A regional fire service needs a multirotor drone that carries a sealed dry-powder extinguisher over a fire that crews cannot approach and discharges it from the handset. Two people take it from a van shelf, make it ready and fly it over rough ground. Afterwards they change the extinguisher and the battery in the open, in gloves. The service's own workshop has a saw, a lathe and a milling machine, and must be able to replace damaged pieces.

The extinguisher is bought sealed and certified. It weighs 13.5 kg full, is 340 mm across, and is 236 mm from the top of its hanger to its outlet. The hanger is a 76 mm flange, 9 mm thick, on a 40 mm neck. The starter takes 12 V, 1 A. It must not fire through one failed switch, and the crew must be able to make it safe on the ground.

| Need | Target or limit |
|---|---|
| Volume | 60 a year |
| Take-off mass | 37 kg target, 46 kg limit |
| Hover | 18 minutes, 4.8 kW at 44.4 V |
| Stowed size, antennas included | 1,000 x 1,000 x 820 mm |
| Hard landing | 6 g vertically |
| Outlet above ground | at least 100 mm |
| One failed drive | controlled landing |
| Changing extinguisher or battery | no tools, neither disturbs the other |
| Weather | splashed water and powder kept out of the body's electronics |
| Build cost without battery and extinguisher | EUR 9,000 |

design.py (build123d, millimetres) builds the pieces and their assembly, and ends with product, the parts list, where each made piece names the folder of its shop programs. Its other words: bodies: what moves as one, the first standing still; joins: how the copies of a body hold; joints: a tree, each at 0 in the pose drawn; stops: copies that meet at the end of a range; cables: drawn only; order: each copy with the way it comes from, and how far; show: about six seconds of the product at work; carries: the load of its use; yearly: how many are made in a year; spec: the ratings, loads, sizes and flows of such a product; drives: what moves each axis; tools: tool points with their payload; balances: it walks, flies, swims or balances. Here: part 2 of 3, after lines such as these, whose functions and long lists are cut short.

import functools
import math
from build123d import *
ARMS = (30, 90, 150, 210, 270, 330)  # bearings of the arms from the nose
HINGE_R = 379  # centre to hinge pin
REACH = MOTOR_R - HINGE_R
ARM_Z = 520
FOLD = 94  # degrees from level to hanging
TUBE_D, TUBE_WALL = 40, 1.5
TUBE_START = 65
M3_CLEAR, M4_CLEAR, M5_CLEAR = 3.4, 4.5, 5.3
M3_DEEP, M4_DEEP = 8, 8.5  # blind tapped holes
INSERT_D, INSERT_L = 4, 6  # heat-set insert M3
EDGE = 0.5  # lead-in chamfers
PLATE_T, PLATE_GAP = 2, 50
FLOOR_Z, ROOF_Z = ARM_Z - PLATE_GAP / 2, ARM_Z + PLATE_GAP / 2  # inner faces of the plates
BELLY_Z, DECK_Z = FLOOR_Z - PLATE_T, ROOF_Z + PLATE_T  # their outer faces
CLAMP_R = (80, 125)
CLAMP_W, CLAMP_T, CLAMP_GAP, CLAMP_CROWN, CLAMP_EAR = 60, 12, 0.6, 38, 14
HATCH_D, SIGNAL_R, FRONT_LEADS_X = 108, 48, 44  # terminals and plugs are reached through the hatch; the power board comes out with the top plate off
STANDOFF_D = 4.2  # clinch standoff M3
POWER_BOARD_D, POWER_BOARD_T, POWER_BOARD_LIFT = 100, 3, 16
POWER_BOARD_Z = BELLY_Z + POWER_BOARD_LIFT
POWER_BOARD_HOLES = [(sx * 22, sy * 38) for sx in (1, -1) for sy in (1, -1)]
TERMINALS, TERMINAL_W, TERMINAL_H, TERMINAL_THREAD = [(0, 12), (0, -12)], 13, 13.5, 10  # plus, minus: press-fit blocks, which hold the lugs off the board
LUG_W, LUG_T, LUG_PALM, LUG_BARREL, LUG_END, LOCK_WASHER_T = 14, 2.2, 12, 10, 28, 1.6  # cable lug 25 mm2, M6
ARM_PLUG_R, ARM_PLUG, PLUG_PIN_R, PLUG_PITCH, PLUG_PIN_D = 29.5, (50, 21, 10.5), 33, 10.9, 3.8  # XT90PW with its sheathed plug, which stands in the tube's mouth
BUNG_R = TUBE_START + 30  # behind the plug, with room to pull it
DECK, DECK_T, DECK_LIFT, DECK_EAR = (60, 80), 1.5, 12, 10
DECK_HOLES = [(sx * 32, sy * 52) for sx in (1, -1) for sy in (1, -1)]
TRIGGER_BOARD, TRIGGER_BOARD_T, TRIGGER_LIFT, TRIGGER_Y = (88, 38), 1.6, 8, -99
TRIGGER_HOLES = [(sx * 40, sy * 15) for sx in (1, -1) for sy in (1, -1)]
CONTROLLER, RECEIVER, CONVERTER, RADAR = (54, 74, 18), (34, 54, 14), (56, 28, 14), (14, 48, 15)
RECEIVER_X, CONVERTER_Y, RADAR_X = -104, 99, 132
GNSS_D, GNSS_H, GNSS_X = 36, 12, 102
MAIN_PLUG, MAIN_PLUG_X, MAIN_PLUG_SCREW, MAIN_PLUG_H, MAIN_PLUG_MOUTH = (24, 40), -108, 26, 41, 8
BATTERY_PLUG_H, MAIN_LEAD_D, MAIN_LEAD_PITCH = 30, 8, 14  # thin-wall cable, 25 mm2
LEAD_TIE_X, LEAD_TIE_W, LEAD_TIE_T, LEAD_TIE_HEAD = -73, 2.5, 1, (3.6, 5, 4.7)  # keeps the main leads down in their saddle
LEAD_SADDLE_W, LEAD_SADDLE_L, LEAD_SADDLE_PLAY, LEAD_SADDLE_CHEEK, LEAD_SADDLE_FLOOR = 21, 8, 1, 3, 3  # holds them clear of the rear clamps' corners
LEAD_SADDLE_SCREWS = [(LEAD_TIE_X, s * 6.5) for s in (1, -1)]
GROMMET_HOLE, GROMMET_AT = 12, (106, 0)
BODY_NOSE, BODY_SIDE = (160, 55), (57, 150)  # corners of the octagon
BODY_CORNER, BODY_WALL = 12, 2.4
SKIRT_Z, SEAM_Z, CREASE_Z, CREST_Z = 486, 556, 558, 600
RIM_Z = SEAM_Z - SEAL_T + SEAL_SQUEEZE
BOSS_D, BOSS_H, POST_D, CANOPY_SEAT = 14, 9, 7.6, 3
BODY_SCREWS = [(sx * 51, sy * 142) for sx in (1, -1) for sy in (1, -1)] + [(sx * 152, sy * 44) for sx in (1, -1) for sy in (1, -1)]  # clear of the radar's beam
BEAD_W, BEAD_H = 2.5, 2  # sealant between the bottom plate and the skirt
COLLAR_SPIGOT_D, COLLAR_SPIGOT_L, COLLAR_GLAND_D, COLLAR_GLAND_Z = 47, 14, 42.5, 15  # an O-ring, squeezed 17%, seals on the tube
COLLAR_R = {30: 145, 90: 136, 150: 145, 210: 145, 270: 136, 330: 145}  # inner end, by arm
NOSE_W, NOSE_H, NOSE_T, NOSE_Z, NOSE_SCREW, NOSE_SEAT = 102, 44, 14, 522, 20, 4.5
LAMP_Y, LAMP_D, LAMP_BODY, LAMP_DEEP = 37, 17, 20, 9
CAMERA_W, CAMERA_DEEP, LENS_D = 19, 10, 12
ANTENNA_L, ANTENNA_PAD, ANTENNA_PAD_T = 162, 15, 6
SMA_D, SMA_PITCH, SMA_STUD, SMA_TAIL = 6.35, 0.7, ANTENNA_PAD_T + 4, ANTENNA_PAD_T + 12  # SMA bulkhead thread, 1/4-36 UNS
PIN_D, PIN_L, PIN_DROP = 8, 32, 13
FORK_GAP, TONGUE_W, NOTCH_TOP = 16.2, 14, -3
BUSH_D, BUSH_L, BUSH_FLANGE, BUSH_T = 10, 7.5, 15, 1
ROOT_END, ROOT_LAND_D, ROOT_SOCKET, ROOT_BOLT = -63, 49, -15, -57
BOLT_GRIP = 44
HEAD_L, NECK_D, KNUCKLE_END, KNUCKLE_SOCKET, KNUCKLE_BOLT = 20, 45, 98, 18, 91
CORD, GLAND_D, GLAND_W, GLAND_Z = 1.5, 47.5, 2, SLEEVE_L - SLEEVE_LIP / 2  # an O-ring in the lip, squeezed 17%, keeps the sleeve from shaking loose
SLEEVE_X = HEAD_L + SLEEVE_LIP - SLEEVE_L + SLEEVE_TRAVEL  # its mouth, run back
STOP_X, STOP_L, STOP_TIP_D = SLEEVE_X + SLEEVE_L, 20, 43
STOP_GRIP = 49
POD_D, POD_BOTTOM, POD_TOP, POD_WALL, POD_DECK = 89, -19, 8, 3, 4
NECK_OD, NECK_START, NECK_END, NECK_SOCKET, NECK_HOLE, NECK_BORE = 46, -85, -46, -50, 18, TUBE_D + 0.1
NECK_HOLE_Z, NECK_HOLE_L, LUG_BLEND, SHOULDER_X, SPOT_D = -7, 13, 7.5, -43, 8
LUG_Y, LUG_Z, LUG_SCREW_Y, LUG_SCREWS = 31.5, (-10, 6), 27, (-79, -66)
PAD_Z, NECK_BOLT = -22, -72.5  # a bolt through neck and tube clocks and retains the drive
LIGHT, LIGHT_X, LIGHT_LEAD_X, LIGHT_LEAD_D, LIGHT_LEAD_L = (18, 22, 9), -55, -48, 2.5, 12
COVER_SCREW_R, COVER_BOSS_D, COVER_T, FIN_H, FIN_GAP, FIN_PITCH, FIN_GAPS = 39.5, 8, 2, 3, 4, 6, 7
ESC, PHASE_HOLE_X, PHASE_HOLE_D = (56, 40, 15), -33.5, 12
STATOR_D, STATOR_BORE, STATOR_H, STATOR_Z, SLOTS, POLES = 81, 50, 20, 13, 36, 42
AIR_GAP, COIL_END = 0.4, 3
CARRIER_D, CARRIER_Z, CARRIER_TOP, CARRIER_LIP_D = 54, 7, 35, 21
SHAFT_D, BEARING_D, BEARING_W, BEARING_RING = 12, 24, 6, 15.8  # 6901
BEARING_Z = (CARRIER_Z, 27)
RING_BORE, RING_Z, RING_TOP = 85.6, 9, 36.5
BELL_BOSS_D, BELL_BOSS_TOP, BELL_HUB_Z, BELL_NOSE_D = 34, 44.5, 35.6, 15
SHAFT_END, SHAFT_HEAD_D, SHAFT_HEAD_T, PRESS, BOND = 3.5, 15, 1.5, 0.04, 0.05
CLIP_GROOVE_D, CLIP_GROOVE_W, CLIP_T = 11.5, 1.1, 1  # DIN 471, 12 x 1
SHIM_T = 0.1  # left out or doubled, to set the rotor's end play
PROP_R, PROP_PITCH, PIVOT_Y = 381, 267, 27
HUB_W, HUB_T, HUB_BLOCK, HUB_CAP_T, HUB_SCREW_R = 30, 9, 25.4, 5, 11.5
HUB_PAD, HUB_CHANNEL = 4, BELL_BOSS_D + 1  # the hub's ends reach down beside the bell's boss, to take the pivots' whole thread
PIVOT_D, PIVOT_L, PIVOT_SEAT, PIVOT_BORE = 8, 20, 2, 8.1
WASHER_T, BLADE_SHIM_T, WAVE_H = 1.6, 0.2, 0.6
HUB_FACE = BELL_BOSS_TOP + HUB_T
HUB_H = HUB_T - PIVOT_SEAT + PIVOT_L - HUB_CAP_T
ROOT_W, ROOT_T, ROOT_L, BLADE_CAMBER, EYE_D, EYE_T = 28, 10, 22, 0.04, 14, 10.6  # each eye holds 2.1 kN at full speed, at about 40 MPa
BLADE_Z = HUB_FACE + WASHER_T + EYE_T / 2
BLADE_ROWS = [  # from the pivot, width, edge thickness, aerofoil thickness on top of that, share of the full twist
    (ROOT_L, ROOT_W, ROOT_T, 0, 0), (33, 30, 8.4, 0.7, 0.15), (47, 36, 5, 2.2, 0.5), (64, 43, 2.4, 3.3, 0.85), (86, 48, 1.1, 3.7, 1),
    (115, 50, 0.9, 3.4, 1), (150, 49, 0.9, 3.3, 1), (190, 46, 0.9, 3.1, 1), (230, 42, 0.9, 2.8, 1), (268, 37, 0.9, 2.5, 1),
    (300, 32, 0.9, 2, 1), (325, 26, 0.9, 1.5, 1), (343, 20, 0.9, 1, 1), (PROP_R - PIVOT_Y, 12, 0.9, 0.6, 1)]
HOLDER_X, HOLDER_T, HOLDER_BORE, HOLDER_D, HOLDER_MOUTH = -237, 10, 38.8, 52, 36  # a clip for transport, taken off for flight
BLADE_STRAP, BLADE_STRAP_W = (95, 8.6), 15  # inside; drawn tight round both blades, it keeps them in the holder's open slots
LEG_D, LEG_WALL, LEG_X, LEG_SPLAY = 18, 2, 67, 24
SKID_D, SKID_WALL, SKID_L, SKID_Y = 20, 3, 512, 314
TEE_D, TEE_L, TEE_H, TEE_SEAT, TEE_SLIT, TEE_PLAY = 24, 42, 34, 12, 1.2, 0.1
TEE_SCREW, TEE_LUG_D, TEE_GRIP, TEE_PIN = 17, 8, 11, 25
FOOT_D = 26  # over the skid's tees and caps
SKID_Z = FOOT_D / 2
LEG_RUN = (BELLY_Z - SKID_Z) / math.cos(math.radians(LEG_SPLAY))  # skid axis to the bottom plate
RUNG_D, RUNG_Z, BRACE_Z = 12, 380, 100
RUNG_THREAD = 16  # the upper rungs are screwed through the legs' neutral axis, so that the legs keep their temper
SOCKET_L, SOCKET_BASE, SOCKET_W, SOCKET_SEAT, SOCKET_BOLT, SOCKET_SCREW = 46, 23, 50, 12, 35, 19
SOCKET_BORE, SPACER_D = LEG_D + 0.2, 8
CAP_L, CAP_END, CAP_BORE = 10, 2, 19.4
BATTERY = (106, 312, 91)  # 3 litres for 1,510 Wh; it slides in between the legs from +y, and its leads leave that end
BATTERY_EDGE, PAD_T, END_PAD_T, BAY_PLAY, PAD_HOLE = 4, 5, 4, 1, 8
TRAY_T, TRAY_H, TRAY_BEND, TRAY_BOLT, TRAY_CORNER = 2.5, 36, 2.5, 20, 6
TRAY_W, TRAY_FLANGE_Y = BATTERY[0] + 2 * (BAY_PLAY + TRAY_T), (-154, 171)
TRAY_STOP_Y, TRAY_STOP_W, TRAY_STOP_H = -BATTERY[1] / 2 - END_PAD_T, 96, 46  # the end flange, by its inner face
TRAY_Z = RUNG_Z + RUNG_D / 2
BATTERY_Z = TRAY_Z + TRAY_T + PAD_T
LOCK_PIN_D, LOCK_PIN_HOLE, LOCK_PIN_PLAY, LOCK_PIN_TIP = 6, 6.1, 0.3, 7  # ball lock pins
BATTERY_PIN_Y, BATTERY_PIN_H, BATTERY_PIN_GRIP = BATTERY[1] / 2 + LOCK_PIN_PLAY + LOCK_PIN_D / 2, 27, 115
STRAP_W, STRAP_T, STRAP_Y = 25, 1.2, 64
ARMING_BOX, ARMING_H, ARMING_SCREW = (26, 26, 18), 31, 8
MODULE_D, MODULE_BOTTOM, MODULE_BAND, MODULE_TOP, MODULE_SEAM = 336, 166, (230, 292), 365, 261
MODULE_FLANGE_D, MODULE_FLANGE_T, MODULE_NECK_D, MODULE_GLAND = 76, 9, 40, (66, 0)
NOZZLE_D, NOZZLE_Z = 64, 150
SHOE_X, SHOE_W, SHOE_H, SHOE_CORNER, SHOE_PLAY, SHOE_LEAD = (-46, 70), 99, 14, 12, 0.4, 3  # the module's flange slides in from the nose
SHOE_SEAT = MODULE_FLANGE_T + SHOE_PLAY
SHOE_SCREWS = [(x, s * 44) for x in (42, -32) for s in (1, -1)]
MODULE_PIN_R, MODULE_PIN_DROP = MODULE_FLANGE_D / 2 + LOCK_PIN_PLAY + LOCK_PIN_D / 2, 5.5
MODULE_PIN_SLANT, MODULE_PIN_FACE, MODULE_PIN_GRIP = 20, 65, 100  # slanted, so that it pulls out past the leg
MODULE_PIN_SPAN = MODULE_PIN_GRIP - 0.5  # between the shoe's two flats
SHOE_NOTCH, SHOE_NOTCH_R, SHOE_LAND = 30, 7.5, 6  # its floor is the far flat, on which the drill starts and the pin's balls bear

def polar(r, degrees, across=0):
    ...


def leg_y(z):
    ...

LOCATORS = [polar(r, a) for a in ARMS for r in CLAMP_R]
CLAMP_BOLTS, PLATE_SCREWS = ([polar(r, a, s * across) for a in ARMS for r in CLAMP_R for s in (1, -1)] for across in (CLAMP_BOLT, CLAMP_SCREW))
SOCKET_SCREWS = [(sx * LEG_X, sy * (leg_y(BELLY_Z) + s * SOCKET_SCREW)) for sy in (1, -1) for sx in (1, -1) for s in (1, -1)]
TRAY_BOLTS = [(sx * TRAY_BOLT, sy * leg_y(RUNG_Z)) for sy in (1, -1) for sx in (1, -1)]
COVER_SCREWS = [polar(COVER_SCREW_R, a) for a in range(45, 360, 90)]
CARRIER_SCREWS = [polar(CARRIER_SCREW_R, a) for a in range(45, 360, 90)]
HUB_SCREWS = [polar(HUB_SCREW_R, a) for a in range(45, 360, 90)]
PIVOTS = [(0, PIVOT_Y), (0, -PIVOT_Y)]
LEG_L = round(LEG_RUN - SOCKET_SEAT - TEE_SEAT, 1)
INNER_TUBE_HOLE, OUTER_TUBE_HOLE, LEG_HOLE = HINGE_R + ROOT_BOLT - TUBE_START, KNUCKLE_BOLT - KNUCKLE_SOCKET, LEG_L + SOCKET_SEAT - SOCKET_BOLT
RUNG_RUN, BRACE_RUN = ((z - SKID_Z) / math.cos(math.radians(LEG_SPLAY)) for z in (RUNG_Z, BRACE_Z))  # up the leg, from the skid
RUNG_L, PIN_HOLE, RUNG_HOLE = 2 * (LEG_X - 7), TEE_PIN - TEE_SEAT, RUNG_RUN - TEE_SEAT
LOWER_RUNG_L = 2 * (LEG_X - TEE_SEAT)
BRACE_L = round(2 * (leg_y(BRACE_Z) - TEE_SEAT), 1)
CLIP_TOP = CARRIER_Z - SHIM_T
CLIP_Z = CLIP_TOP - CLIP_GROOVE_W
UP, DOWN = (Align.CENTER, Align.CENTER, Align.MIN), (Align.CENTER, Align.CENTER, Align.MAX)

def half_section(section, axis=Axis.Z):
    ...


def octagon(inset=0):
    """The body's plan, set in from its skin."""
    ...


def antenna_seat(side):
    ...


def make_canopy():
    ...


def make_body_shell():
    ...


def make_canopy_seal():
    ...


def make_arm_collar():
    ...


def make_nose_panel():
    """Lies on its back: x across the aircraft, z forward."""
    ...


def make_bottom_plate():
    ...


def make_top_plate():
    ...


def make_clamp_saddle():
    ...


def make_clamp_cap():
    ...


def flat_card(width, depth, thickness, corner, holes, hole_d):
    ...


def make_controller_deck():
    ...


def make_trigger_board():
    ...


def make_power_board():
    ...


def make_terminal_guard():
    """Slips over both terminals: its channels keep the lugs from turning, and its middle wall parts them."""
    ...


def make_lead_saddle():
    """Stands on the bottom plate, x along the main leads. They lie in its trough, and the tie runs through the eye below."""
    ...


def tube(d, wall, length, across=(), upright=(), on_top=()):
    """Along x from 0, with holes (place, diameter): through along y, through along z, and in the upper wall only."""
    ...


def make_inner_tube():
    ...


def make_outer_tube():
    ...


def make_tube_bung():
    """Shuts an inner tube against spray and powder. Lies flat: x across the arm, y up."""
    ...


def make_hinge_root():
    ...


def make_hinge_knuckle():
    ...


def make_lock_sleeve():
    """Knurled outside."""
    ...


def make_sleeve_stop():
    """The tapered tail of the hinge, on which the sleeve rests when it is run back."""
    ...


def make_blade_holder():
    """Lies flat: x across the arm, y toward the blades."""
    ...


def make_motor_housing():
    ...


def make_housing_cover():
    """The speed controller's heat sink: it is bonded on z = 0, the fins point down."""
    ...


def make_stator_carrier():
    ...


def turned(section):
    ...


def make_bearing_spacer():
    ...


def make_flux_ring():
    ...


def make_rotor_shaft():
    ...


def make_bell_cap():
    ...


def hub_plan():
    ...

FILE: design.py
def make_propeller_hub():
    plan = hub_plan()
    with BuildPart() as hub:
        extrude(Pos(0, 0, -HUB_PAD) * plan, amount=HUB_PAD + HUB_H)
        Box(2 * HUB_W, HUB_CHANNEL, HUB_PAD, align=DOWN, mode=Mode.SUBTRACT)
        with Locations([(0, s * (HUB_BLOCK / 2 + PIVOT_Y), HUB_T) for s in (1, -1)]):
            Box(2 * HUB_W, 2 * PIVOT_Y, HUB_H, align=UP, mode=Mode.SUBTRACT)  # the block between them stops the blades
        Cylinder(SHAFT_HEAD_D / 2, HUB_H, align=UP, mode=Mode.SUBTRACT)
        with Locations([(x, y, HUB_T) for x, y in PIVOTS]):
            Cylinder(PIVOT_BORE / 2, PIVOT_SEAT, align=DOWN, mode=Mode.SUBTRACT)  # the shoulder bears here and in the hub plate
            Cylinder(3, HUB_T + HUB_PAD, align=DOWN, mode=Mode.SUBTRACT)  # M6
    return hub.part


def make_hub_plate():
    plan = hub_plan()
    with BuildPart() as plate:
        extrude(plan, amount=HUB_CAP_T)
        with Locations(PIVOTS):
            Cylinder(PIVOT_BORE / 2, HUB_CAP_T, align=UP, mode=Mode.SUBTRACT)
    return plate.part


def blade_line(row, u):
    """The point of a section's mean line at share u of the way from the leading edge, and the half thickness there."""
    span, width, edge, thick, twist = row
    chord = width - 0.4 * edge
    y = chord * (0.5 - u)
    z = twist * (y * PROP_PITCH / (math.tau * (span + PIVOT_Y)) + BLADE_CAMBER * chord * (4 * u * (1 - u) - 0.5))
    return Vector(span, y, z), edge / 2 + thick * 1.75 * u**0.7 * (1 - u) ** 1.15


def blade_section(row):
    line = [blade_line(row, u) for u in (0, 0.05, 0.15, 0.3, 0.5, 0.75, 1)]
    upper, lower = ([p + Vector(0, 0, s * half) for p, half in line] for s in (1, -1))
    nose, tail = line[0][0] + Vector(0, 0.2 * row[2]), line[-1][0] - Vector(0, 0.2 * row[2])
    with BuildLine() as outline:
        Spline(upper)
        ThreePointArc(upper[-1], tail, lower[-1])
        Spline(lower[::-1])
        ThreePointArc(lower[0], nose, upper[0])
    return Face(outline.wire())


@functools.cache
def make_blade_ccw():
    """Along x from its pivot, the leading edge toward +y. The steel bush that is moulded into its eye is drawn as part of it"""
    sections, flat = [blade_section(row) for row in BLADE_ROWS], ROOT_W / 2 - 0.2 * ROOT_T
    with BuildSketch(Plane.YZ) as eye:
        with BuildLine():
            Polyline((flat, ROOT_T / 2), (0, ROOT_T / 2), (0, -ROOT_T / 2), (flat, -ROOT_T / 2))
            ThreePointArc((flat, -ROOT_T / 2), (ROOT_W / 2, 0), (flat, ROOT_T / 2))
        make_face()
    with BuildPart() as blade:
        loft(sections)
        extrude(sections[0], amount=ROOT_L, dir=(-1, 0, 0))
        revolve(eye.sketch, Axis.Z, 180)
        Cylinder(EYE_D / 2, EYE_T)
        Cylinder(PIVOT_D / 2 + 0.1, EYE_T, mode=Mode.SUBTRACT)
    return blade.part


def make_blade_cw():
    other_hand = make_blade_ccw()
    with BuildPart() as blade:
        mirror(other_hand, Plane.XZ)
    return blade.part


# ======== landing gear and carrier
def make_leg():
    return tube(LEG_D, LEG_WALL, LEG_L, [(LEG_HOLE, M4_CLEAR), (PIN_HOLE, M3_CLEAR)], upright=[(RUNG_HOLE, M5_CLEAR)])


def make_skid():
    return tube(SKID_D, SKID_WALL, SKID_L)


def make_lower_rung():
    return tube(LEG_D, LEG_WALL, LOWER_RUNG_L, [(x, M3_CLEAR) for x in (PIN_HOLE, LOWER_RUNG_L - PIN_HOLE)])


def make_cross_brace():
    return tube(LEG_D, LEG_WALL, BRACE_L, [(x, M3_CLEAR) for x in (PIN_HOLE, BRACE_L - PIN_HOLE)])


def make_upper_rung():
    """Coped to the legs, which lie along z; the tray's bolts stand upright."""
    with BuildPart() as rung:
        with BuildSketch(Plane.YZ):
            Circle(RUNG_D / 2)
        extrude(amount=RUNG_L / 2, both=True)
        with Locations((LEG_X, 0, 0), (-LEG_X, 0, 0)):
            Cylinder(LEG_D / 2, 2 * RUNG_D, mode=Mode.SUBTRACT)
        with Locations([Rot(0, s * 90, 0) * Pos(0, 0, LEG_X - LEG_D / 2 - RUNG_THREAD) for s in (1, -1)]):
            Cylinder(2.5, RUNG_THREAD + LEG_D, align=UP, mode=Mode.SUBTRACT)  # M5
        with Locations((TRAY_BOLT, 0, 0), (-TRAY_BOLT, 0, 0)):
            Cylinder(M4_CLEAR / 2, 2 * RUNG_D, rotation=(-LEG_SPLAY, 0, 0), mode=Mode.SUBTRACT)
    return rung.part


SOCKET_FACE = Rot(-LEG_SPLAY, 0, 0)  # the face that lies on the bottom plate


def make_leg_socket():
    """The leg comes up along z."""
    with BuildPart() as socket:
        with BuildSketch(Plane.XY.offset(-SOCKET_BASE)):
            SlotOverall(SOCKET_W, TEE_D, rotation=90)
        extrude(amount=SOCKET_L)
        with Locations((0, 0, -SOCKET_L)):
            Cylinder(TEE_D / 2, SOCKET_L - SOCKET_BASE, align=UP)
            Cylinder(SOCKET_BORE / 2, SOCKET_L - SOCKET_SEAT, align=UP, mode=Mode.SUBTRACT)
            Cone(SOCKET_BORE / 2 + EDGE, SOCKET_BORE / 2, EDGE, align=UP, mode=Mode.SUBTRACT)
        split(bisect_by=Plane(SOCKET_FACE), keep=Keep.BOTTOM)
        with Locations([SOCKET_FACE * Pos(0, s * SOCKET_SCREW) for s in (1, -1)]):
            Cylinder(2, M4_DEEP, align=DOWN, mode=Mode.SUBTRACT)  # M4
        with Locations((0, 0, -SOCKET_BOLT)):
            Cylinder(M4_CLEAR / 2, SOCKET_W, rotation=(90, 0, 0), mode=Mode.SUBTRACT)
    return socket.part


def tee(through_d, barrel_d):
    """A slit clamp for a tube along x and one that ends on it along z, which is also bolted through."""
    with BuildPart() as clamp:
        Cylinder(barrel_d / 2, TEE_L, rotation=(0, 90, 0))
        with Locations((0, 0, 4)):
            Cylinder(TEE_D / 2 - 0.3, TEE_H - 4, align=UP)
        with BuildSketch(Plane.XZ):
            with BuildLine():
                reach = TEE_SCREW + TEE_LUG_D / 2 - 0.5
                Polyline((reach, 0), (reach, reach), (8, TEE_H - 2), (-8, TEE_H - 2), (-reach, reach), (-reach, 0), close=True)
            make_face()
        extrude(amount=TEE_GRIP / 2, both=True)
        with Locations((0, 0, TEE_PIN)):
            Cylinder(TEE_LUG_D / 2, TEE_D, rotation=(90, 0, 0))
            Cylinder(M3_CLEAR / 2, TEE_D, rotation=(90, 0, 0), mode=Mode.SUBTRACT)
        Cylinder((through_d + TEE_PLAY) / 2, TEE_L, rotation=(0, 90, 0), mode=Mode.SUBTRACT)
        with Locations((0, 0, TEE_SEAT)):
            Cylinder((LEG_D + TEE_PLAY) / 2, TEE_H, align=UP, mode=Mode.SUBTRACT)
        Box(TEE_L, TEE_SLIT, TEE_H, align=UP, mode=Mode.SUBTRACT)
        with Locations((TEE_SCREW - 0.5, 0, TEE_SCREW), (0.5 - TEE_SCREW, 0, TEE_SCREW)):
            Cylinder(M3_CLEAR / 2, TEE_GRIP, rotation=(90, 0, 0), mode=Mode.SUBTRACT)
    return clamp.part


def make_skid_tee():
    return tee(SKID_D, FOOT_D)


def make_rung_tee():
    return tee(LEG_D, TEE_D)


TRAY_FLAT = TRAY_W - 2 * (TRAY_T + TRAY_BEND)


def make_module_carrier():
    """A trough across the upper rungs, closed at one end: the battery lies in it, the module's shoe hangs under it."""
    start, end = TRAY_FLANGE_Y
    outer, heel = TRAY_BEND + TRAY_T, TRAY_STOP_Y - TRAY_T
    with BuildPart() as tray:
        with BuildSketch(Plane.XZ.offset(-end)):
            RectangleRounded(TRAY_W, 2 * TRAY_H, outer, align=(Align.CENTER, Align.MIN))
            with Locations((0, TRAY_T)):
                RectangleRounded(TRAY_W - 2 * TRAY_T, 2 * TRAY_H, TRAY_BEND, align=(Align.CENTER, Align.MIN), mode=Mode.SUBTRACT)
            Rectangle(TRAY_W, TRAY_H, align=(Align.CENTER, Align.MIN), mode=Mode.INTERSECT)
        extrude(amount=end - start)
        with BuildSketch(Plane.YZ):
            with Locations((heel, 0)):
                RectangleRounded(2 * TRAY_STOP_H, 2 * TRAY_STOP_H, outer, align=Align.MIN)
                Rectangle(start - heel, TRAY_STOP_H, align=Align.MIN, mode=Mode.INTERSECT)
            with Locations((TRAY_STOP_Y, TRAY_T)):
                RectangleRounded(2 * TRAY_STOP_H, 2 * TRAY_STOP_H, TRAY_BEND, align=Align.MIN, mode=Mode.SUBTRACT)
        extrude(amount=TRAY_STOP_W / 2, both=True)
        fillet([e for e in tray.edges() if abs(e.length - TRAY_T) < 0.01 and e.center().Z > TRAY_H - 0.01], TRAY_CORNER)
        with Locations(TRAY_BOLTS + SHOE_SCREWS):
            Cylinder(M4_CLEAR / 2, 10, mode=Mode.SUBTRACT)
        with Locations((0, BATTERY_PIN_Y, BATTERY_PIN_H)):
            Cylinder(LOCK_PIN_HOLE / 2, TRAY_W, rotation=(0, 90, 0), mode=Mode.SUBTRACT)
        with Locations([(s * ARMING_SCREW, TRAY_STOP_Y, ARMING_H) for s in (1, -1)]):
            Cylinder(M3_CLEAR / 2, 10, rotation=(90, 0, 0), mode=Mode.SUBTRACT)
    return tray.part


MODULE_PIN = Rot(0, 0, MODULE_PIN_SLANT) * Pos(MODULE_PIN_R, -MODULE_PIN_FACE, -MODULE_PIN_DROP) * Rot(90, 0, 0)  # on the shoe, z outward from the face for its shoulder


def make_module_shoe():
    """z = 0 lies under the carrier. The flange rides on the lips, stops in the round end, and is kept in by a pin."""
    back, front = SHOE_X
    with BuildPart() as shoe:
        with BuildSketch():
            with Locations((back, 0)):
                Rectangle(front - back, SHOE_W, align=(Align.MIN, Align.CENTER))
            fillet(vertices().group_by(Axis.X)[0], SHOE_CORNER)
        extrude(amount=-SHOE_H)
        for d, deep in ((MODULE_FLANGE_D, SHOE_SEAT), (MODULE_NECK_D + 1, SHOE_H)):
            with BuildSketch():
                with Locations((front, 0)):
                    SlotCenterToCenter(2 * front, d + SHOE_PLAY)
                with Locations([(front, s * (d + SHOE_PLAY) / 2) for s in (1, -1)]):
                    RegularPolygon(SHOE_LEAD, 4)  # lead-ins
            extrude(amount=-deep, mode=Mode.SUBTRACT)
        with Locations(SHOE_SCREWS):
            Cylinder(2, SHOE_H, align=DOWN, mode=Mode.SUBTRACT)  # M4
        split(bisect_by=Plane(MODULE_PIN), keep=Keep.BOTTOM)
        with BuildSketch():
            with Locations(Rot(0, 0, MODULE_PIN_SLANT) * Pos(MODULE_PIN_R - SHOE_LAND - SHOE_NOTCH_R, MODULE_PIN_SPAN - MODULE_PIN_FACE)):
                RectangleRounded(SHOE_NOTCH, SHOE_NOTCH, SHOE_NOTCH_R, align=Align.MIN)
        extrude(amount=-SHOE_H, mode=Mode.SUBTRACT)
        with Locations(MODULE_PIN):
            Cylinder(LOCK_PIN_HOLE / 2, MODULE_PIN_GRIP, align=DOWN, mode=Mode.SUBTRACT)
    return shoe.part


def make_battery_pad():
    return flat_card(TRAY_FLAT - 3, 2 * (leg_y(RUNG_Z) - PAD_HOLE / 2), PAD_T, 5, SHOE_SCREWS, PAD_HOLE)


def make_end_pad():
    return flat_card(TRAY_STOP_W - 6, 2 * (TRAY_STOP_H - ARMING_H - 2), END_PAD_T, 4, [(s * ARMING_SCREW, 0) for s in (1, -1)], PAD_HOLE)


# ======== bought parts
SCREW_HEADS = {3: (5.5, 3, 2.5), 4: (7, 4, 3), 6: (10, 6, 5)}  # ISO 4762: diameter, height, key
BUTTON_HEADS = {3: (5.7, 1.65, 2), 4: (7.6, 2.2, 2.5), 5: (9.5, 2.75, 3)}  # ISO 7380
NUTS = {3: (5.5, 2.4, 4), 4: (7, 3.2, 5)}  # ISO 10511: across flats, hexagon, height


def make_screw(d, length, button=False):
    head, high, key = (BUTTON_HEADS if button else SCREW_HEADS)[d]
    with BuildPart() as screw:
        Cylinder(head / 2, high, align=UP)
        chamfer(screw.edges().sort_by(Axis.Z)[-1], 0.7 * high if button else 0.1 * d)
        with BuildSketch(Plane.XY.offset(high)):
            RegularPolygon(key / 2, 6, major_radius=False)
        extrude(amount=-0.55 * high, mode=Mode.SUBTRACT)
        Cylinder(d / 2, length, align=DOWN)
    return screw.part


def make_nut(d, flats, hexagon, high):
    with BuildPart() as nut:
        with BuildSketch():
            RegularPolygon(flats / 2, 6, major_radius=False)
        extrude(amount=hexagon)
        Cylinder(0.46 * flats, high, align=UP)
        Cylinder(d / 2, high, align=UP, mode=Mode.SUBTRACT)
    return nut.part


def make_ring(outside, bore, high, align=UP):
    with BuildPart() as ring:
        Cylinder(outside / 2, high, align=align)
        Cylinder(bore / 2, high, align=align, mode=Mode.SUBTRACT)
    return ring.part


def make_case(length, width, high, corner=3):
    with BuildPart() as case:
        with BuildSketch():
            RectangleRounded(length, width, corner)
        extrude(amount=high)
        chamfer(case.edges().group_by(Axis.Z)[-1], 1)
    return case.part


def make_hinge_pin():
    return turned([(0, 0), (PIN_D, 0, EDGE), (PIN_D, PIN_L, EDGE), (0, PIN_L)])


def make_hinge_bush():
    return turned([(PIN_D, BUSH_T - BUSH_L), (BUSH_D, BUSH_T - BUSH_L, 0.3), (BUSH_D, 0), (BUSH_FLANGE, 0), (BUSH_FLANGE, BUSH_T), (PIN_D, BUSH_T, 0.3)])


def make_bearing_outer():
    return turned([(BEARING_RING, 0.3), (20.5, 0.3), (20.5, 0), (BEARING_D, 0, 0.3), (BEARING_D, BEARING_W, 0.3), (20.5, BEARING_W), (20.5, BEARING_W - 0.3), (BEARING_RING, BEARING_W - 0.3)])


def make_circlip():
    inner, across = CLIP_GROOVE_D / 2, 3.35
    with BuildPart() as clip:
        with BuildSketch():
            with Locations((0, 0.36)):
                Circle(inner + 1.44)
            with Locations((-across, -0.6 * inner), (across, -0.6 * inner)):
                Rectangle(3.4, inner + 3.3, align=(Align.CENTER, Align.MAX))
            Circle(inner + 3.3, mode=Mode.INTERSECT)
            Circle(inner, mode=Mode.SUBTRACT)
            Rectangle(3.3, 3 * inner, align=(Align.CENTER, Align.MAX), mode=Mode.SUBTRACT)
            with Locations((-across, -6.5), (across, -6.5)):
                Circle(0.85, mode=Mode.SUBTRACT)
        extrude(amount=CLIP_T)
    return clip.part


def make_stator():
    """A stack of laminations with a coil on each tooth."""
    with BuildPart() as stator:
        with BuildSketch():
            Circle(STATOR_D / 2)
            Circle(STATOR_BORE / 2, mode=Mode.SUBTRACT)
            with PolarLocations(STATOR_D / 2, SLOTS, 180 / SLOTS):
                Rectangle(22, 1, mode=Mode.SUBTRACT)
        extrude(amount=STATOR_H)
        with BuildSketch(Plane.XY.offset(-COIL_END)):
            with PolarLocations(STATOR_D / 2 - 6.5, SLOTS):
                Rectangle(8.6, 4)
        extrude(amount=STATOR_H + 2 * COIL_END)
    return stator.part


def make_magnet_ring():
    """Arc magnets in their locating cage."""
    with BuildPart() as magnets:
        with BuildSketch():
            Circle(RING_BORE / 2 - 0.02)
            Circle(STATOR_D / 2 + AIR_GAP, mode=Mode.SUBTRACT)
            with PolarLocations(STATOR_D / 2 + AIR_GAP, POLES):
                Rectangle(2.6, 1, mode=Mode.SUBTRACT)
        extrude(amount=STATOR_H)
    return magnets.part


def make_pivot_screw():
    half = half_section([(0, -11), (6, -11, 0.6), (6, -2.6), (4.6, -2.6), (4.6, 0), (PIVOT_D, 0), (PIVOT_D, PIVOT_L), (13, PIVOT_L), (13, PIVOT_L + 5.5, EDGE), (0, PIVOT_L + 5.5)])
    with BuildPart() as screw:
        revolve(half, Axis.Z)
        with BuildSketch(Plane.XY.offset(PIVOT_L + 5.5)):
            RegularPolygon(2, 6, major_radius=False)
        extrude(amount=-3.3, mode=Mode.SUBTRACT)
    return screw.part


def make_lamp():
    return turned([(0, 0), (LAMP_BODY, 0), (LAMP_BODY, LAMP_DEEP), (LAMP_D, LAMP_DEEP), (LAMP_D, NOSE_T + 1, 1), (0, NOSE_T + 1)])


def make_camera():
    with BuildPart() as camera:
        Box(CAMERA_W, CAMERA_W, CAMERA_DEEP, align=UP)
        Cylinder(LENS_D / 2, NOSE_T + 0.5, align=UP)
        with Locations((0, 0, NOSE_T - 0.5)):
            Cone(3, LENS_D / 2 - 1, 1, align=UP, mode=Mode.SUBTRACT)
    return camera.part


def make_antenna():
    return turned([(0, -SMA_TAIL), (4, -SMA_TAIL), (4, -SMA_STUD), (SMA_D, -SMA_STUD), (SMA_D, 0), (11, 0), (11, 20), (10, 22), (10, 58), (8, 66), (6.5, ANTENNA_L, 1.5), (0, ANTENNA_L)])


def make_gnss():
    return turned([(0, 0), (GNSS_D, 0), (GNSS_D, GNSS_H, 4), (0, GNSS_H)])


def make_grommet():
    bore, rim, lip = 8, 15, 2
    with BuildPart() as grommet:
        with Locations((0, 0, lip / 2), (0, 0, -PLATE_T - lip / 2)):
            Cylinder(rim / 2, lip)
        fillet(grommet.edges(), 0.4 * lip)
        Cylinder(GROMMET_HOLE / 2, PLATE_T, align=DOWN)
        Cylinder(bore / 2, 2 * (PLATE_T + lip), mode=Mode.SUBTRACT)
    return grommet.part


def make_hatch_trim():
    bore, rim = HATCH_D - 3, HATCH_D + 8
    return turned([(bore, 1, EDGE), (rim, 1), (rim, 0), (HATCH_D, 0), (HATCH_D, -PLATE_T), (rim, -PLATE_T), (rim, -PLATE_T - 1), (bore, -PLATE_T - 1, EDGE)])


def make_o_ring(bore):
    with BuildPart() as ring:
        Torus((bore + CORD) / 2, CORD / 2)
    return ring.part


def make_belly_seal():
    outside, inside = octagon(BODY_WALL), octagon(BODY_WALL + BEAD_W)
    with BuildPart() as bead:
        with BuildSketch():
            add(outside)
            add(inside, mode=Mode.SUBTRACT)
        extrude(amount=-BEAD_H)
    return bead.part


def make_lock_pin(grip):
    """The shoulder bears on z = 0. The two balls are drawn as a ridge and the button is left off"""
    d, balls, shoulder, high, ring = LOCK_PIN_D, 7, 8, 12, 11
    half = half_section([(0, high), (shoulder, high, 1), (shoulder, 0), (d, 0), (d, -grip), (balls, -grip - 1), (d, -grip - 2), (d, -grip - LOCK_PIN_TIP, 1), (0, -grip - LOCK_PIN_TIP)])
    with BuildPart() as pin:
        revolve(half, Axis.Z)
        with Locations((0, 0, high + ring - 4)):
            Torus(ring, 1, rotation=(90, 0, 0))
    return pin.part


def make_skid_cap():
    return turned([(0, CAP_END), (FOOT_D, CAP_END, 1.5), (FOOT_D, -CAP_L, EDGE), (CAP_BORE, -CAP_L), (CAP_BORE, 0), (0, 0)])


def make_main_plug():
    """The panel half; z = 0 is the flange's face on the bottom plate. Contacts and shroud are left off"""
    with BuildPart() as plug:
        with BuildSketch(Plane.XY.offset(-MAIN_PLUG_MOUTH)):
            RectangleRounded(*MAIN_PLUG, 3)
        extrude(amount=MAIN_PLUG_MOUTH + MAIN_PLUG_H)
        with BuildSketch():
            SlotCenterToCenter(2 * MAIN_PLUG_SCREW, 10, rotation=90)
        extrude(amount=5)
        with Locations((0, MAIN_PLUG_SCREW), (0, -MAIN_PLUG_SCREW)):
            Cylinder(1.5, 5, align=UP, mode=Mode.SUBTRACT)
    return plug.part


def make_board_terminal():
    """Its 25 pins are left off"""
    with BuildPart() as block:
        Box(TERMINAL_W, TERMINAL_W, TERMINAL_H, align=UP)
        with Locations((0, 0, TERMINAL_H)):
            Cylinder(3, TERMINAL_THREAD, align=DOWN, mode=Mode.SUBTRACT)
    return block.part


def make_cable_lug():
    with BuildPart() as lug:
        Cylinder(LUG_W / 2, LUG_T, align=UP)
        Box(LUG_PALM + 2, LUG_W, LUG_T, align=(Align.MAX, Align.CENTER, Align.MIN))
        with Locations((-LUG_PALM, 0, LUG_BARREL / 2 + 0.2)):
            Cylinder(LUG_BARREL / 2, LUG_END - LUG_PALM, rotation=(0, -90, 0), align=UP)
        Cylinder(3.2, LUG_T, align=UP, mode=Mode.SUBTRACT)
    return lug.part


def make_lead_tie():
    """Lies flat: x across the two main leads, y up from their axis. It runs over them and through the saddle's eye."""
    high = MAIN_LEAD_D + LEAD_SADDLE_FLOOR
    with BuildPart() as tie:
        with BuildSketch():
            with Locations((0, -LEAD_SADDLE_FLOOR / 2)):
                RectangleRounded(LEAD_SADDLE_W + 2 * LEAD_TIE_T, high + 2 * LEAD_TIE_T, LEAD_TIE_T)
                Rectangle(LEAD_SADDLE_W, high, mode=Mode.SUBTRACT)
        extrude(amount=LEAD_TIE_W / 2, both=True)
        with Locations((LEAD_SADDLE_W / 2, 0)):
            Box(*LEAD_TIE_HEAD, align=(Align.MIN, Align.CENTER, Align.CENTER))
    return tie.part


def make_arming_box():
    case = make_case(*ARMING_BOX)
    with BuildPart() as box:
        add(case)
        with Locations((0, 0, ARMING_BOX[2])):
            Box(12, 6, 8, align=UP)  # the plug that is pulled to make it safe
        with Locations((ARMING_SCREW, 0), (-ARMING_SCREW, 0)):
            Cylinder(1.5, 7, align=UP, mode=Mode.SUBTRACT)
    return box.part


def make_battery():
    with BuildPart() as battery:
        Box(*BATTERY, align=UP)
        fillet(battery.edges(), BATTERY_EDGE)
    return battery.part


def make_battery_strap():
    """Lies flat: x as the aircraft's, y up from the carrier's underside. It is drawn taut round the corners (x, y, radius) of carrier and battery."""
    heel, top = TRAY_BEND + TRAY_T, BATTERY_Z + BATTERY[2] - TRAY_Z
    side = [(TRAY_W / 2 - heel, heel, heel), (TRAY_W / 2 - 0.1, TRAY_H, 0.1), (BATTERY[0] / 2 - BATTERY_EDGE, top - BATTERY_EDGE, BATTERY_EDGE)]
    rounds = side + [(-x, y, r) for x, y, r in side[::-1]]

    def taut(grown):
        spans = []
        for (x0, y0, r0), (x1, y1, r1) in zip(rounds, rounds[1:] + rounds[:1]):
            out = math.degrees(math.atan2(y1 - y0, x1 - x0) - math.acos((r0 - r1) / math.hypot(x1 - x0, y1 - y0)))
            spans.append((Vector(x0, y0) + polar(r0 + grown, out), Vector(x1, y1) + polar(r1 + grown, out)))
        with BuildSketch() as inside:
            with BuildLine():
                for (start, end), (onward, _) in zip(spans, spans[1:] + spans[:1]):
                    Line(start, end)
                    TangentArc(end, onward, tangent=end - start)
            make_face()
        return inside.sketch

    outside, inside = taut(STRAP_T), taut(0)
    with BuildPart() as strap:
        extrude(outside, amount=STRAP_W / 2, both=True)
        extrude(inside, amount=STRAP_W / 2, both=True, mode=Mode.SUBTRACT)
    return strap.part


def make_blade_strap():
    width, high = BLADE_STRAP
    with BuildPart() as strap:
        with BuildSketch():
            RectangleRounded(width + 2 * STRAP_T, high + 2 * STRAP_T, 0.5 + STRAP_T)
            RectangleRounded(width, high, 0.5, mode=Mode.SUBTRACT)
        extrude(amount=-BLADE_STRAP_W)
    return strap.part


def make_powder_module():
    """Two drawn steel heads with a girth weld, a hanger on top with the starter's socket beside it, and the nozzle with its membrane below."""
    r, (low, high) = MODULE_D / 2, MODULE_BAND
    with BuildPart() as module:
        with BuildSketch(Plane.XZ):
            with BuildLine():
                for edge, pole in ((high, MODULE_TOP), (low, MODULE_BOTTOM)):
                    Bezier((r, edge), (r, edge + 0.62 * (pole - edge)), (0.5 * r, pole), (0, pole))
                Line((r, low), (r, MODULE_SEAM - 4))
                ThreePointArc((r, MODULE_SEAM - 4), (r + 1.5, MODULE_SEAM), (r, MODULE_SEAM + 4))
                Line((r, MODULE_SEAM + 4), (r, high))
                Line((0, MODULE_BOTTOM), (0, MODULE_TOP))
            make_face()
        revolve(axis=Axis.Z)
        with Locations((0, 0, TRAY_Z - SHOE_PLAY)):
            Cylinder(MODULE_FLANGE_D / 2, MODULE_FLANGE_T, align=DOWN)
            Cylinder(MODULE_NECK_D / 2, TRAY_Z - MODULE_TOP + 5, align=DOWN)
        chamfer(module.edges().filter_by(GeomType.CIRCLE).filter_by(lambda edge: abs(edge.radius - MODULE_FLANGE_D / 2) < 0.01), 1)
        with Locations((*MODULE_GLAND, MODULE_TOP)):
            Cylinder(7, 20)
        with Locations((0, 0, NOZZLE_Z)):
            Cylinder(NOZZLE_D / 2, MODULE_BOTTOM - NOZZLE_Z + 8, align=UP)
            Cone(NOZZLE_D / 2 - 4, NOZZLE_D / 2 - 12, 12, align=UP, mode=Mode.SUBTRACT)
    return module.part


# ======== places
FLIP, ALONG_X = Rot(180, 0, 0), Rot(0, 90, 0)
ROOTS = [Rot(0, 0, a) * Pos(0, 0, ARM_Z) for a in ARMS]
HINGES = [root * Pos(HINGE_R, 0, 0) for root in ROOTS]
OUTERS = [hinge * Pos(0, 0, -PIN_DROP) * Rot(0, FOLD, 0) * Pos(0, 0, PIN_DROP) for hinge in HINGES]
MOTORS = [outer * Pos(REACH, 0, 0) for outer in OUTERS]
BLADES = [[motor * Pos(x, y, BLADE_Z) * Rot(0, 0, 180) for x, y in PIVOTS] for motor in MOTORS]
SIDES = [Rot(0, 0, turn) * Pos(0, SKID_Y, SKID_Z) * Rot(LEG_SPLAY, 0, 0) for turn in (0, 180)]  # z up the legs, from the skid's middle
LEGS = [side * Pos(s * LEG_X, 0, 0) for side in SIDES for s in (1, -1)]
RUNG_TEES = [side * Pos(s * LEG_X, 0, BRACE_RUN) * Rot(0, -s * 90, 0) for side in SIDES for s in (1, -1)]
BRACE_TEES = [side * Pos(0, 0, BRACE_RUN) * Rot(90 - LEG_SPLAY, 0, 0) for side in SIDES]
TEES = LEGS + RUNG_TEES + BRACE_TEES
TEE_PINS = [tee_at * Pos(0, 0, TEE_PIN) * Rot(-90, 0, 0) for tee_at in TEES]
TEE_BOLTS = [tee_at * Pos(s * (TEE_SCREW - 0.5), 0, TEE_SCREW) * Rot(-90, 0, 0) for tee_at in TEES for s in (1, -1)]
SOCKET_BOLTS = [leg * Pos(0, 0, LEG_RUN - SOCKET_BOLT) * Rot(-90, 0, 0) for leg in LEGS]

ROOT_BOLTS = [hinge * Pos(ROOT_BOLT, 0, 0) * Rot(-90, 0, 0) for hinge in HINGES]
KNUCKLE_BOLTS = [outer * Pos(KNUCKLE_BOLT, 0, 0) * Rot(-90, 0, 0) for outer in OUTERS]
NOSE = Location(Plane((BODY_NOSE[0], 0, NOSE_Z), x_dir=(0, 1, 0), z_dir=(1, 0, 0)))
TRIGGER_SCREWS = [(x, y + TRIGGER_Y) for x, y in TRIGGER_HOLES]
BOARD_FACE = POWER_BOARD_Z + POWER_BOARD_T
TERMINAL_Z = BOARD_FACE + TERMINAL_H
LUG_AXIS_Z = TERMINAL_Z + LUG_BARREL / 2
NECK_BOLTS = [motor * Pos(NECK_BOLT, 0, PAD_Z) for motor in MOTORS]
HOLDERS = [motor * Pos(HOLDER_X, 0, 0) * Rot(90, 90, 0) for motor in MOTORS]
RUNG_SCREWS = [side * Pos(s * (LEG_X + LEG_D / 2), 0, RUNG_RUN) * Rot(0, s * 90, 0) for side in SIDES for s in (1, -1)]
END_FLANGE = Pos(0, TRAY_STOP_Y - TRAY_T, TRAY_Z + ARMING_H) * Rot(90, 0, 0)  # z outward from its outer face

if __name__ == "__main__":
    saddle, clamp_cap, collar, skid_tee, rung_tee = make_clamp_saddle(), make_clamp_cap(), make_arm_collar(), make_skid_tee(), make_rung_tee()
    inner_tube, outer_tube, hinge_root, knuckle = make_inner_tube(), make_outer_tube(), make_hinge_root(), make_hinge_knuckle()
    sleeve, sleeve_stop, holder = make_lock_sleeve(), make_sleeve_stop(), make_blade_holder()
    housing, cover, carrier, bearing_spacer = make_motor_housing(), make_housing_cover(), make_stator_carrier(), make_bearing_spacer()
    flux_ring, bell_cap, shaft, hub, hub_plate = make_flux_ring(), make_bell_cap(), make_rotor_shaft(), make_propeller_hub(), make_hub_plate()
    blade_ccw, blade_cw = make_blade_ccw(), make_blade_cw()
    leg, skid, upper_rung, lower_rung, socket = make_leg(), make_skid(), make_upper_rung(), make_lower_rung(), make_leg_socket()
    pin, bush, stator, magnets, circlip = make_hinge_pin(), make_hinge_bush(), make_stator(), make_magnet_ring(), make_circlip()
    bearing_outer, bearing_inner, pivot_screw = make_bearing_outer(), make_ring(BEARING_RING, SHAFT_D, BEARING_W), make_pivot_screw()
    esc, light, arm_plug, lug = make_case(*ESC, 5), make_case(*LIGHT), make_case(*ARM_PLUG, 2), make_cable_lug()
    lamp, antenna, cap, strap = make_lamp(), make_antenna(), make_skid_cap(), make_battery_strap()
    nylon_washer, blade_shim, rotor_shim = make_ring(16, 8.4, WASHER_T), make_ring(EYE_D, PIVOT_D, BLADE_SHIM_T), make_ring(18, SHAFT_D, SHIM_T)
    wave_washer, lock_washer = make_ring(EYE_D, 8.2, WAVE_H), make_ring(9.9, 6.1, LOCK_WASHER_T)
    sleeve_ring, collar_ring, neck_grommet = make_o_ring(NECK_D), make_o_ring(TUBE_D), make_ring(NECK_HOLE - 0.1, 14, 6)
    bung, blade_strap, terminal = make_tube_bung(), make_blade_strap(), make_board_terminal()
    insert, spacer = make_ring(INSERT_D, 3, INSERT_L, DOWN), make_ring(SPACER_D, 4.3, PLATE_GAP)
    power_post, deck_post, trigger_post = (make_ring(STANDOFF_D, 3, lift) for lift in (POWER_BOARD_LIFT, DECK_LIFT, TRIGGER_LIFT))
    m3x6, m3x8, m3x10 = make_screw(3, 6, True), make_screw(3, 8, True), make_screw(3, 10, True)
    shoe_screw, carrier_bolt, rung_screw = make_screw(4, 12, True), make_screw(4, 20, True), make_screw(5, 30, True)
    m3x16, m4x10, m4x16, m4x25, m4x35 = make_screw(3, 16), make_screw(4, 10), make_screw(4, 16), make_screw(4, 25), make_screw(4, 35)
    m4x8, m4x30, m4x50, m4x55, m4x60 = make_screw(4, 8), make_screw(4, 30), make_screw(4, 50), make_screw(4, 55), make_screw(4, 60)
    m3x30, terminal_screw = make_screw(3, 30), make_screw(6, 12)
    nut_m3, nut_m4, sma_nut = make_nut(3, *NUTS[3]), make_nut(4, *NUTS[4]), make_nut(SMA_D, 8, 2, 2)

    assembly = Compound(children=[
        Pos(0, 0, BELLY_Z) * make_bottom_plate(),  # Bottom plate-1
        Pos(0, 0, ROOF_Z) * make_top_plate(),  # Top plate-1
        *[root * Pos(r, 0, 0) * Rot(90, 90, 0) * saddle for root in ROOTS for r in CLAMP_R],  # Clamp saddle
        *[root * Pos(r, 0, 0) * Rot(-90, 90, 0) * clamp_cap for root in ROOTS for r in CLAMP_R],  # Clamp cap
        *[Pos(x, y, ARM_Z + CLAMP_EAR) * m4x25 for x, y in CLAMP_BOLTS],  # Clamp screw
        *[Pos(x, y, ROOF_Z) * m4x8 for x, y in LOCATORS],  # Locating screw
        *[Pos(x, y, z) * turn * m4x8 for z, turn in ((BELLY_Z, FLIP), (DECK_Z, Rot())) for x, y in PLATE_SCREWS],  # Plate screw
        *[Pos(x, y, FLOOR_Z) * spacer for x, y in SOCKET_SCREWS],  # Frame spacer
        *[Pos(x, y, DECK_Z) * m4x60 for x, y in SOCKET_SCREWS],  # Socket screw
        Pos(0, 0, 0) * make_body_shell(),  # Body shell-1
        *[Pos(x, y, FLOOR_Z) * FLIP * insert for x, y in BODY_SCREWS],  # Shell insert
        *[Pos(x, y, BELLY_Z) * FLIP * m3x8 for x, y in BODY_SCREWS],  # Shell screw
        *[Pos(x, y, SEAM_Z) * insert for x, y in BODY_SCREWS],  # Canopy insert
        Pos(0, 0, RIM_Z) * make_canopy_seal(),  # Canopy seal-1
        Pos(0, 0, 0) * make_canopy(),  # Canopy-1
        *[Pos(x, y, SEAM_Z + CANOPY_SEAT) * m3x8 for x, y in BODY_SCREWS],  # Canopy screw
        *[root * Pos(COLLAR_R[a], 0, 0) * ALONG_X * collar for root, a in zip(ROOTS, ARMS)],  # Arm collar
        *[root * Pos(COLLAR_R[a] + COLLAR_GLAND_Z, 0, 0) * ALONG_X * collar_ring for root, a in zip(ROOTS, ARMS)],  # Collar O-ring
        Pos(0, 0, BELLY_Z) * make_belly_seal(),  # Belly seal-1
        NOSE * make_nose_panel(),  # Nose panel-1
        *[NOSE * Pos(s * LAMP_Y, 0, 0) * lamp for s in (1, -1)],  # Lamp
        NOSE * make_camera(),  # Camera-1
        *[NOSE * Pos(s * NOSE_SCREW, 0, 0) * insert for s in (1, -1)],  # Nose insert
        *[NOSE * Pos(s * NOSE_SCREW, 0, NOSE_SEAT) * m3x10 for s in (1, -1)],  # Nose screw
        *[antenna_seat(s) * antenna for s in (1, -1)],  # Antenna
        *[antenna_seat(s) * Pos(0, 0, -ANTENNA_PAD_T) * FLIP * sma_nut for s in (1, -1)],  # Antenna nut

        *[Pos(x, y, BELLY_Z) * power_post for x, y in POWER_BOARD_HOLES],  # Power board standoff
        Pos(0, 0, POWER_BOARD_Z) * make_power_board(),  # Power board-1
        *[Pos(x, y, BOARD_FACE) * m3x8 for x, y in POWER_BOARD_HOLES],  # Power board screw
        *[Rot(0, 0, a) * Pos(ARM_PLUG_R + ARM_PLUG[0] / 2, 0, BOARD_FACE) * arm_plug for a in ARMS],  # Arm plug
        *[Pos(x, y, BOARD_FACE) * terminal for x, y in TERMINALS],  # Board terminal
        Pos(0, 0, BOARD_FACE) * make_terminal_guard(),  # Terminal guard-1
        *[Pos(x, y, TERMINAL_Z) * lug for x, y in TERMINALS],  # Cable lug
        *[Pos(x, y, TERMINAL_Z + LUG_T) * lock_washer for x, y in TERMINALS],  # Terminal washer
        *[Pos(x, y, TERMINAL_Z + LUG_T + LOCK_WASHER_T) * terminal_screw for x, y in TERMINALS],  # Terminal screw
        Pos(LEAD_TIE_X, 0, FLOOR_Z) * make_lead_saddle(),  # Lead saddle-1
        *[Pos(x, y, FLOOR_Z) * FLIP * insert for x, y in LEAD_SADDLE_SCREWS],  # Lead saddle insert
        *[Pos(x, y, BELLY_Z) * FLIP * m3x8 for x, y in LEAD_SADDLE_SCREWS],  # Lead saddle screw
        Pos(LEAD_TIE_X, 0, LUG_AXIS_Z) * Rot(90, 90, 0) * make_lead_tie(),  # Lead tie-1
        Pos(MAIN_PLUG_X, 0, FLOOR_Z) * make_main_plug(),  # Main plug-1
        Pos(MAIN_PLUG_X, 0, FLOOR_Z - MAIN_PLUG_MOUTH) * FLIP * make_case(*MAIN_PLUG, BATTERY_PLUG_H),  # Battery plug-1
        *[Pos(MAIN_PLUG_X, s * MAIN_PLUG_SCREW, BELLY_Z) * FLIP * m3x6 for s in (1, -1)],  # Main plug screw
        Pos(*GROMMET_AT, FLOOR_Z) * make_grommet(),  # Belly grommet-1
        Pos(0, 0, DECK_Z) * make_hatch_trim(),  # Hatch trim-1
        *[Pos(x, y, ROOF_Z) * deck_post for x, y in DECK_HOLES],  # Deck standoff
        Pos(0, 0, ROOF_Z + DECK_LIFT) * make_controller_deck(),  # Controller deck-1
        *[Pos(x, y, ROOF_Z + DECK_LIFT + DECK_T) * m3x6 for x, y in DECK_HOLES],  # Deck screw
        Pos(0, 0, ROOF_Z + DECK_LIFT + DECK_T) * make_case(*CONTROLLER, 5),  # Flight controller-1
        *[Pos(x, y, ROOF_Z) * trigger_post for x, y in TRIGGER_SCREWS],  # Trigger board standoff
        Pos(0, TRIGGER_Y, ROOF_Z + TRIGGER_LIFT) * make_trigger_board(),  # Trigger board-1
        *[Pos(x, y, ROOF_Z + TRIGGER_LIFT + TRIGGER_BOARD_T) * m3x6 for x, y in TRIGGER_SCREWS],  # Trigger board screw
        Pos(0, CONVERTER_Y, DECK_Z) * make_case(*CONVERTER),  # Power module-1
        Pos(RECEIVER_X, 0, DECK_Z) * make_case(*RECEIVER),  # Receiver-1
        Pos(GNSS_X, 0, DECK_Z) * make_gnss(),  # Satellite receiver-1
        Pos(RADAR_X, 0, DECK_Z) * make_case(*RADAR),  # Radar-1

        *[root * Pos(TUBE_START, 0, 0) * inner_tube for root in ROOTS],  # Inner tube
        *[root * Pos(BUNG_R, 0, 0) * Rot(90, 90, 0) * bung for root in ROOTS],  # Tube bung
        *[hinge * hinge_root for hinge in HINGES],  # Hinge root
        *[bolt * Pos(0, 0, BOLT_GRIP / 2) * m4x50 for bolt in ROOT_BOLTS],  # Root bolt
        *[bolt * FLIP * Pos(0, 0, BOLT_GRIP / 2) * nut_m4 for bolt in ROOT_BOLTS],  # Root nut
        *[hinge * Pos(0, PIN_L / 2, -PIN_DROP) * Rot(90, 0, 0) * pin for hinge in HINGES],  # Hinge pin
        *[outer * knuckle for outer in OUTERS],  # Hinge knuckle
        *[outer * Pos(0, s * TONGUE_W / 2, -PIN_DROP) * Rot(-s * 90, 0, 0) * bush for outer in OUTERS for s in (1, -1)],  # Hinge bush
        *[outer * Pos(SLEEVE_X, 0, 0) * ALONG_X * sleeve for outer in OUTERS],  # Lock sleeve
        *[outer * Pos(SLEEVE_X + GLAND_Z, 0, 0) * ALONG_X * sleeve_ring for outer in OUTERS],  # Sleeve O-ring
        *[outer * Pos(STOP_X, 0, 0) * ALONG_X * sleeve_stop for outer in OUTERS],  # Sleeve stop
        *[outer * Pos(KNUCKLE_SOCKET, 0, 0) * outer_tube for outer in OUTERS],  # Outer tube
        *[bolt * Pos(0, 0, STOP_GRIP / 2) * m4x55 for bolt in KNUCKLE_BOLTS],  # Knuckle bolt
        *[bolt * FLIP * Pos(0, 0, STOP_GRIP / 2) * nut_m4 for bolt in KNUCKLE_BOLTS],  # Knuckle nut
        *[place * holder for place in HOLDERS],  # Blade holder
        *[place * Pos(0, BLADE_Z - 0.3, 0) * blade_strap for place in HOLDERS],  # Blade strap

        *[motor * housing for motor in MOTORS],  # Motor housing
        *[motor * Pos(-POD_D / 2, 0, NECK_HOLE_Z) * ALONG_X * neck_grommet for motor in MOTORS],  # Neck grommet
        *[motor * Pos(x, LUG_SCREW_Y, LUG_Z[1]) * m4x16 for motor in MOTORS for x in LUG_SCREWS],  # Pinch screw
        *[bolt * Pos(0, 0, BOLT_GRIP) * m4x50 for bolt in NECK_BOLTS],  # Neck bolt
        *[bolt * FLIP * nut_m4 for bolt in NECK_BOLTS],  # Neck nut
        *[motor * Pos(0, 0, POD_BOTTOM) * cover for motor in MOTORS],  # Housing cover
        *[motor * Pos(x, y, POD_BOTTOM - COVER_T) * FLIP * m3x8 for motor in MOTORS for x, y in COVER_SCREWS],  # Cover screw
        *[motor * Pos(0, 0, POD_BOTTOM) * esc for motor in MOTORS],  # Speed controller
        *[motor * Pos(LIGHT_X, 0, PAD_Z) * FLIP * light for motor in MOTORS],  # Position light
        *[motor * carrier for motor in MOTORS],  # Stator carrier
        *[motor * Pos(x, y, POD_TOP - POD_DECK) * FLIP * m4x10 for motor in MOTORS for x, y in CARRIER_SCREWS],  # Motor screw
        *[motor * Pos(0, 0, STATOR_Z) * stator for motor in MOTORS],  # Stator
        *[motor * Pos(0, 0, z) * bearing_outer for motor in MOTORS for z in BEARING_Z],  # Bearing outer ring
        *[motor * Pos(0, 0, z) * bearing_inner for motor in MOTORS for z in BEARING_Z],  # Bearing inner ring
        *[motor * Pos(0, 0, CARRIER_Z + BEARING_W) * bearing_spacer for motor in MOTORS],  # Bearing spacer
        *[motor * shaft for motor in MOTORS],  # Rotor shaft
        *[motor * Pos(0, 0, CLIP_TOP) * rotor_shim for motor in MOTORS],  # Rotor shim
        *[motor * Pos(0, 0, CLIP_Z + 0.05) * circlip for motor in MOTORS],  # Circlip
        *[motor * bell_cap for motor in MOTORS],  # Bell cap
        *[motor * flux_ring for motor in MOTORS],  # Flux ring
        *[motor * Pos(0, 0, STATOR_Z) * magnets for motor in MOTORS],  # Magnet ring

        *[motor * Pos(0, 0, BELL_BOSS_TOP) * hub for motor in MOTORS],  # Propeller hub
        *[motor * Pos(0, 0, BELL_BOSS_TOP + HUB_H) * hub_plate for motor in MOTORS],  # Hub plate
        *[motor * Pos(x, y, BELL_BOSS_TOP + HUB_H + HUB_CAP_T) * m4x35 for motor in MOTORS for x, y in HUB_SCREWS],  # Hub screw
        *[motor * Pos(x, y, HUB_FACE - PIVOT_SEAT) * pivot_screw for motor in MOTORS for x, y in PIVOTS],  # Pivot screw
        *[motor * Pos(x, y, HUB_FACE) * nylon_washer for motor in MOTORS for x, y in PIVOTS],  # Blade washer
        *[motor * Pos(x, y, BLADE_Z + EYE_T / 2) * blade_shim for motor in MOTORS for x, y in PIVOTS],  # Blade shim
        *[motor * Pos(x, y, BLADE_Z + EYE_T / 2 + BLADE_SHIM_T) * wave_washer for motor in MOTORS for x, y in PIVOTS],  # Wave washer
        *[place * blade_ccw for pair in BLADES[0::2] for place in pair],  # Blade CCW
        *[place * blade_cw for pair in BLADES[1::2] for place in pair],  # Blade CW

        *[place * Pos(0, 0, LEG_RUN) * socket for place in LEGS],  # Leg socket
        *[place * Pos(0, 0, TEE_SEAT) * Rot(0, -90, 0) * leg for place in LEGS],  # Leg
        *[bolt * Pos(0, 0, TEE_D / 2) * m4x30 for bolt in SOCKET_BOLTS],  # Leg bolt
        *[bolt * FLIP * Pos(0, 0, TEE_D / 2) * nut_m4 for bolt in SOCKET_BOLTS],  # Leg nut
        *[side * Pos(0, 0, RUNG_RUN) * upper_rung for side in SIDES],  # Upper rung
        *[place * rung_screw for place in RUNG_SCREWS],  # Rung screw
        *[side * Pos(-LOWER_RUNG_L / 2, 0, BRACE_RUN) * lower_rung for side in SIDES],  # Lower rung
        Pos(0, -BRACE_L / 2, BRACE_Z) * Rot(0, 0, 90) * Rot(90, 0, 0) * make_cross_brace(),  # Cross brace-1
        *[side * Pos(-SKID_L / 2, 0, 0) * skid for side in SIDES],  # Skid
        *[side * Rot(0, s * 90, 0) * Pos(0, 0, SKID_L / 2) * cap for side in SIDES for s in (1, -1)],  # Skid cap
        *[place * skid_tee for place in LEGS],  # Skid tee
        *[place * rung_tee for place in RUNG_TEES + BRACE_TEES],  # Rung tee
        *[bolt * Pos(0, 0, TEE_GRIP / 2) * m3x16 for bolt in TEE_BOLTS],  # Tee screw
        *[bolt * FLIP * Pos(0, 0, TEE_GRIP / 2) * nut_m3 for bolt in TEE_BOLTS],  # Tee nut
        *[bolt * Pos(0, 0, TEE_D / 2) * m3x30 for bolt in TEE_PINS],  # Tee cross bolt
        *[bolt * FLIP * Pos(0, 0, TEE_D / 2) * nut_m3 for bolt in TEE_PINS],  # Tee cross nut

        Pos(0, 0, TRAY_Z) * make_module_carrier(),  # Module carrier-1
        *[Pos(x, y, TRAY_Z + TRAY_T) * carrier_bolt for x, y in TRAY_BOLTS],  # Carrier bolt
        *[Pos(x, y, TRAY_Z - RUNG_D) * FLIP * nut_m4 for x, y in TRAY_BOLTS],  # Carrier nut
        Pos(0, 0, TRAY_Z) * make_module_shoe(),  # Module shoe-1
        *[Pos(x, y, TRAY_Z + TRAY_T) * shoe_screw for x, y in SHOE_SCREWS],  # Shoe screw
        Pos(0, 0, 0) * make_powder_module(),  # Powder module-1
        Pos(0, 0, TRAY_Z) * MODULE_PIN * make_lock_pin(MODULE_PIN_GRIP),  # Module pin-1
        END_FLANGE * make_arming_box(),  # Arming box-1
        *[END_FLANGE * Pos(s * ARMING_SCREW, 0, -TRAY_T) * FLIP * m3x8 for s in (1, -1)],  # Arming box screw
        END_FLANGE * Pos(0, 0, -TRAY_T) * FLIP * make_end_pad(),  # End pad-1
        Pos(0, 0, TRAY_Z + TRAY_T) * make_battery_pad(),  # Battery pad-1
        Pos(0, 0, BATTERY_Z) * make_battery(),  # Battery-1
        Pos(TRAY_W / 2, BATTERY_PIN_Y, TRAY_Z + BATTERY_PIN_H) * ALONG_X * Rot(0, 0, 90) * make_lock_pin(BATTERY_PIN_GRIP),  # Battery pin-1
        *[Pos(0, s * STRAP_Y, TRAY_Z) * Rot(90, 0, 0) * strap for s in (1, -1)],  # Battery strap
    ])


# ======== the product
def made(name, material, finish, **more):
    return {name: {"folder": name.lower().replace(" ", "_"), "material": material, "finish": finish, **more}}


def bought(names, what, finish=None, material=None, grams=None, **more):
    entry = {"bought": what, "finish": finish, "material": material, "grams": grams, **more}
    return {name: {key: value for key, value in entry.items() if value is not None} for name in names.split(", ")}


def thread(male, d, pitch, start, end):
    return {"male": male, "d": d, "pitch": pitch, "from": list(start), "to": list(end)}


ALUMINIUM, ANODISED, RED, BLACK, BLACK_STEEL = "aluminium 6061-T6", "#23272d anodised", "#e0362c paint", "#1e2126 plastic", "blackened steel"
MAIN_CONNECTOR = "keyed anti-spark battery connector with latch and four signal pins, 250 A continuous, 500 A for 30 s"
PIECES = {
    **made("Canopy", "PA12", RED), **made("Body shell", "PA12", RED), **made("Canopy seal", "foam", "black foam"),
    **made("Nose panel", "PA12", BLACK), **made("Arm collar", "ABS", "#3a3f47 plastic"),
    **made("Bottom plate", ALUMINIUM, ANODISED), **made("Top plate", ALUMINIUM, ANODISED),
    **made("Clamp saddle", ALUMINIUM, ANODISED), **made("Clamp cap", ALUMINIUM, ANODISED),
    **made("Controller deck", ALUMINIUM, ANODISED), **made("Power board", "FR4", "green"), **made("Trigger board", "FR4", "green"),
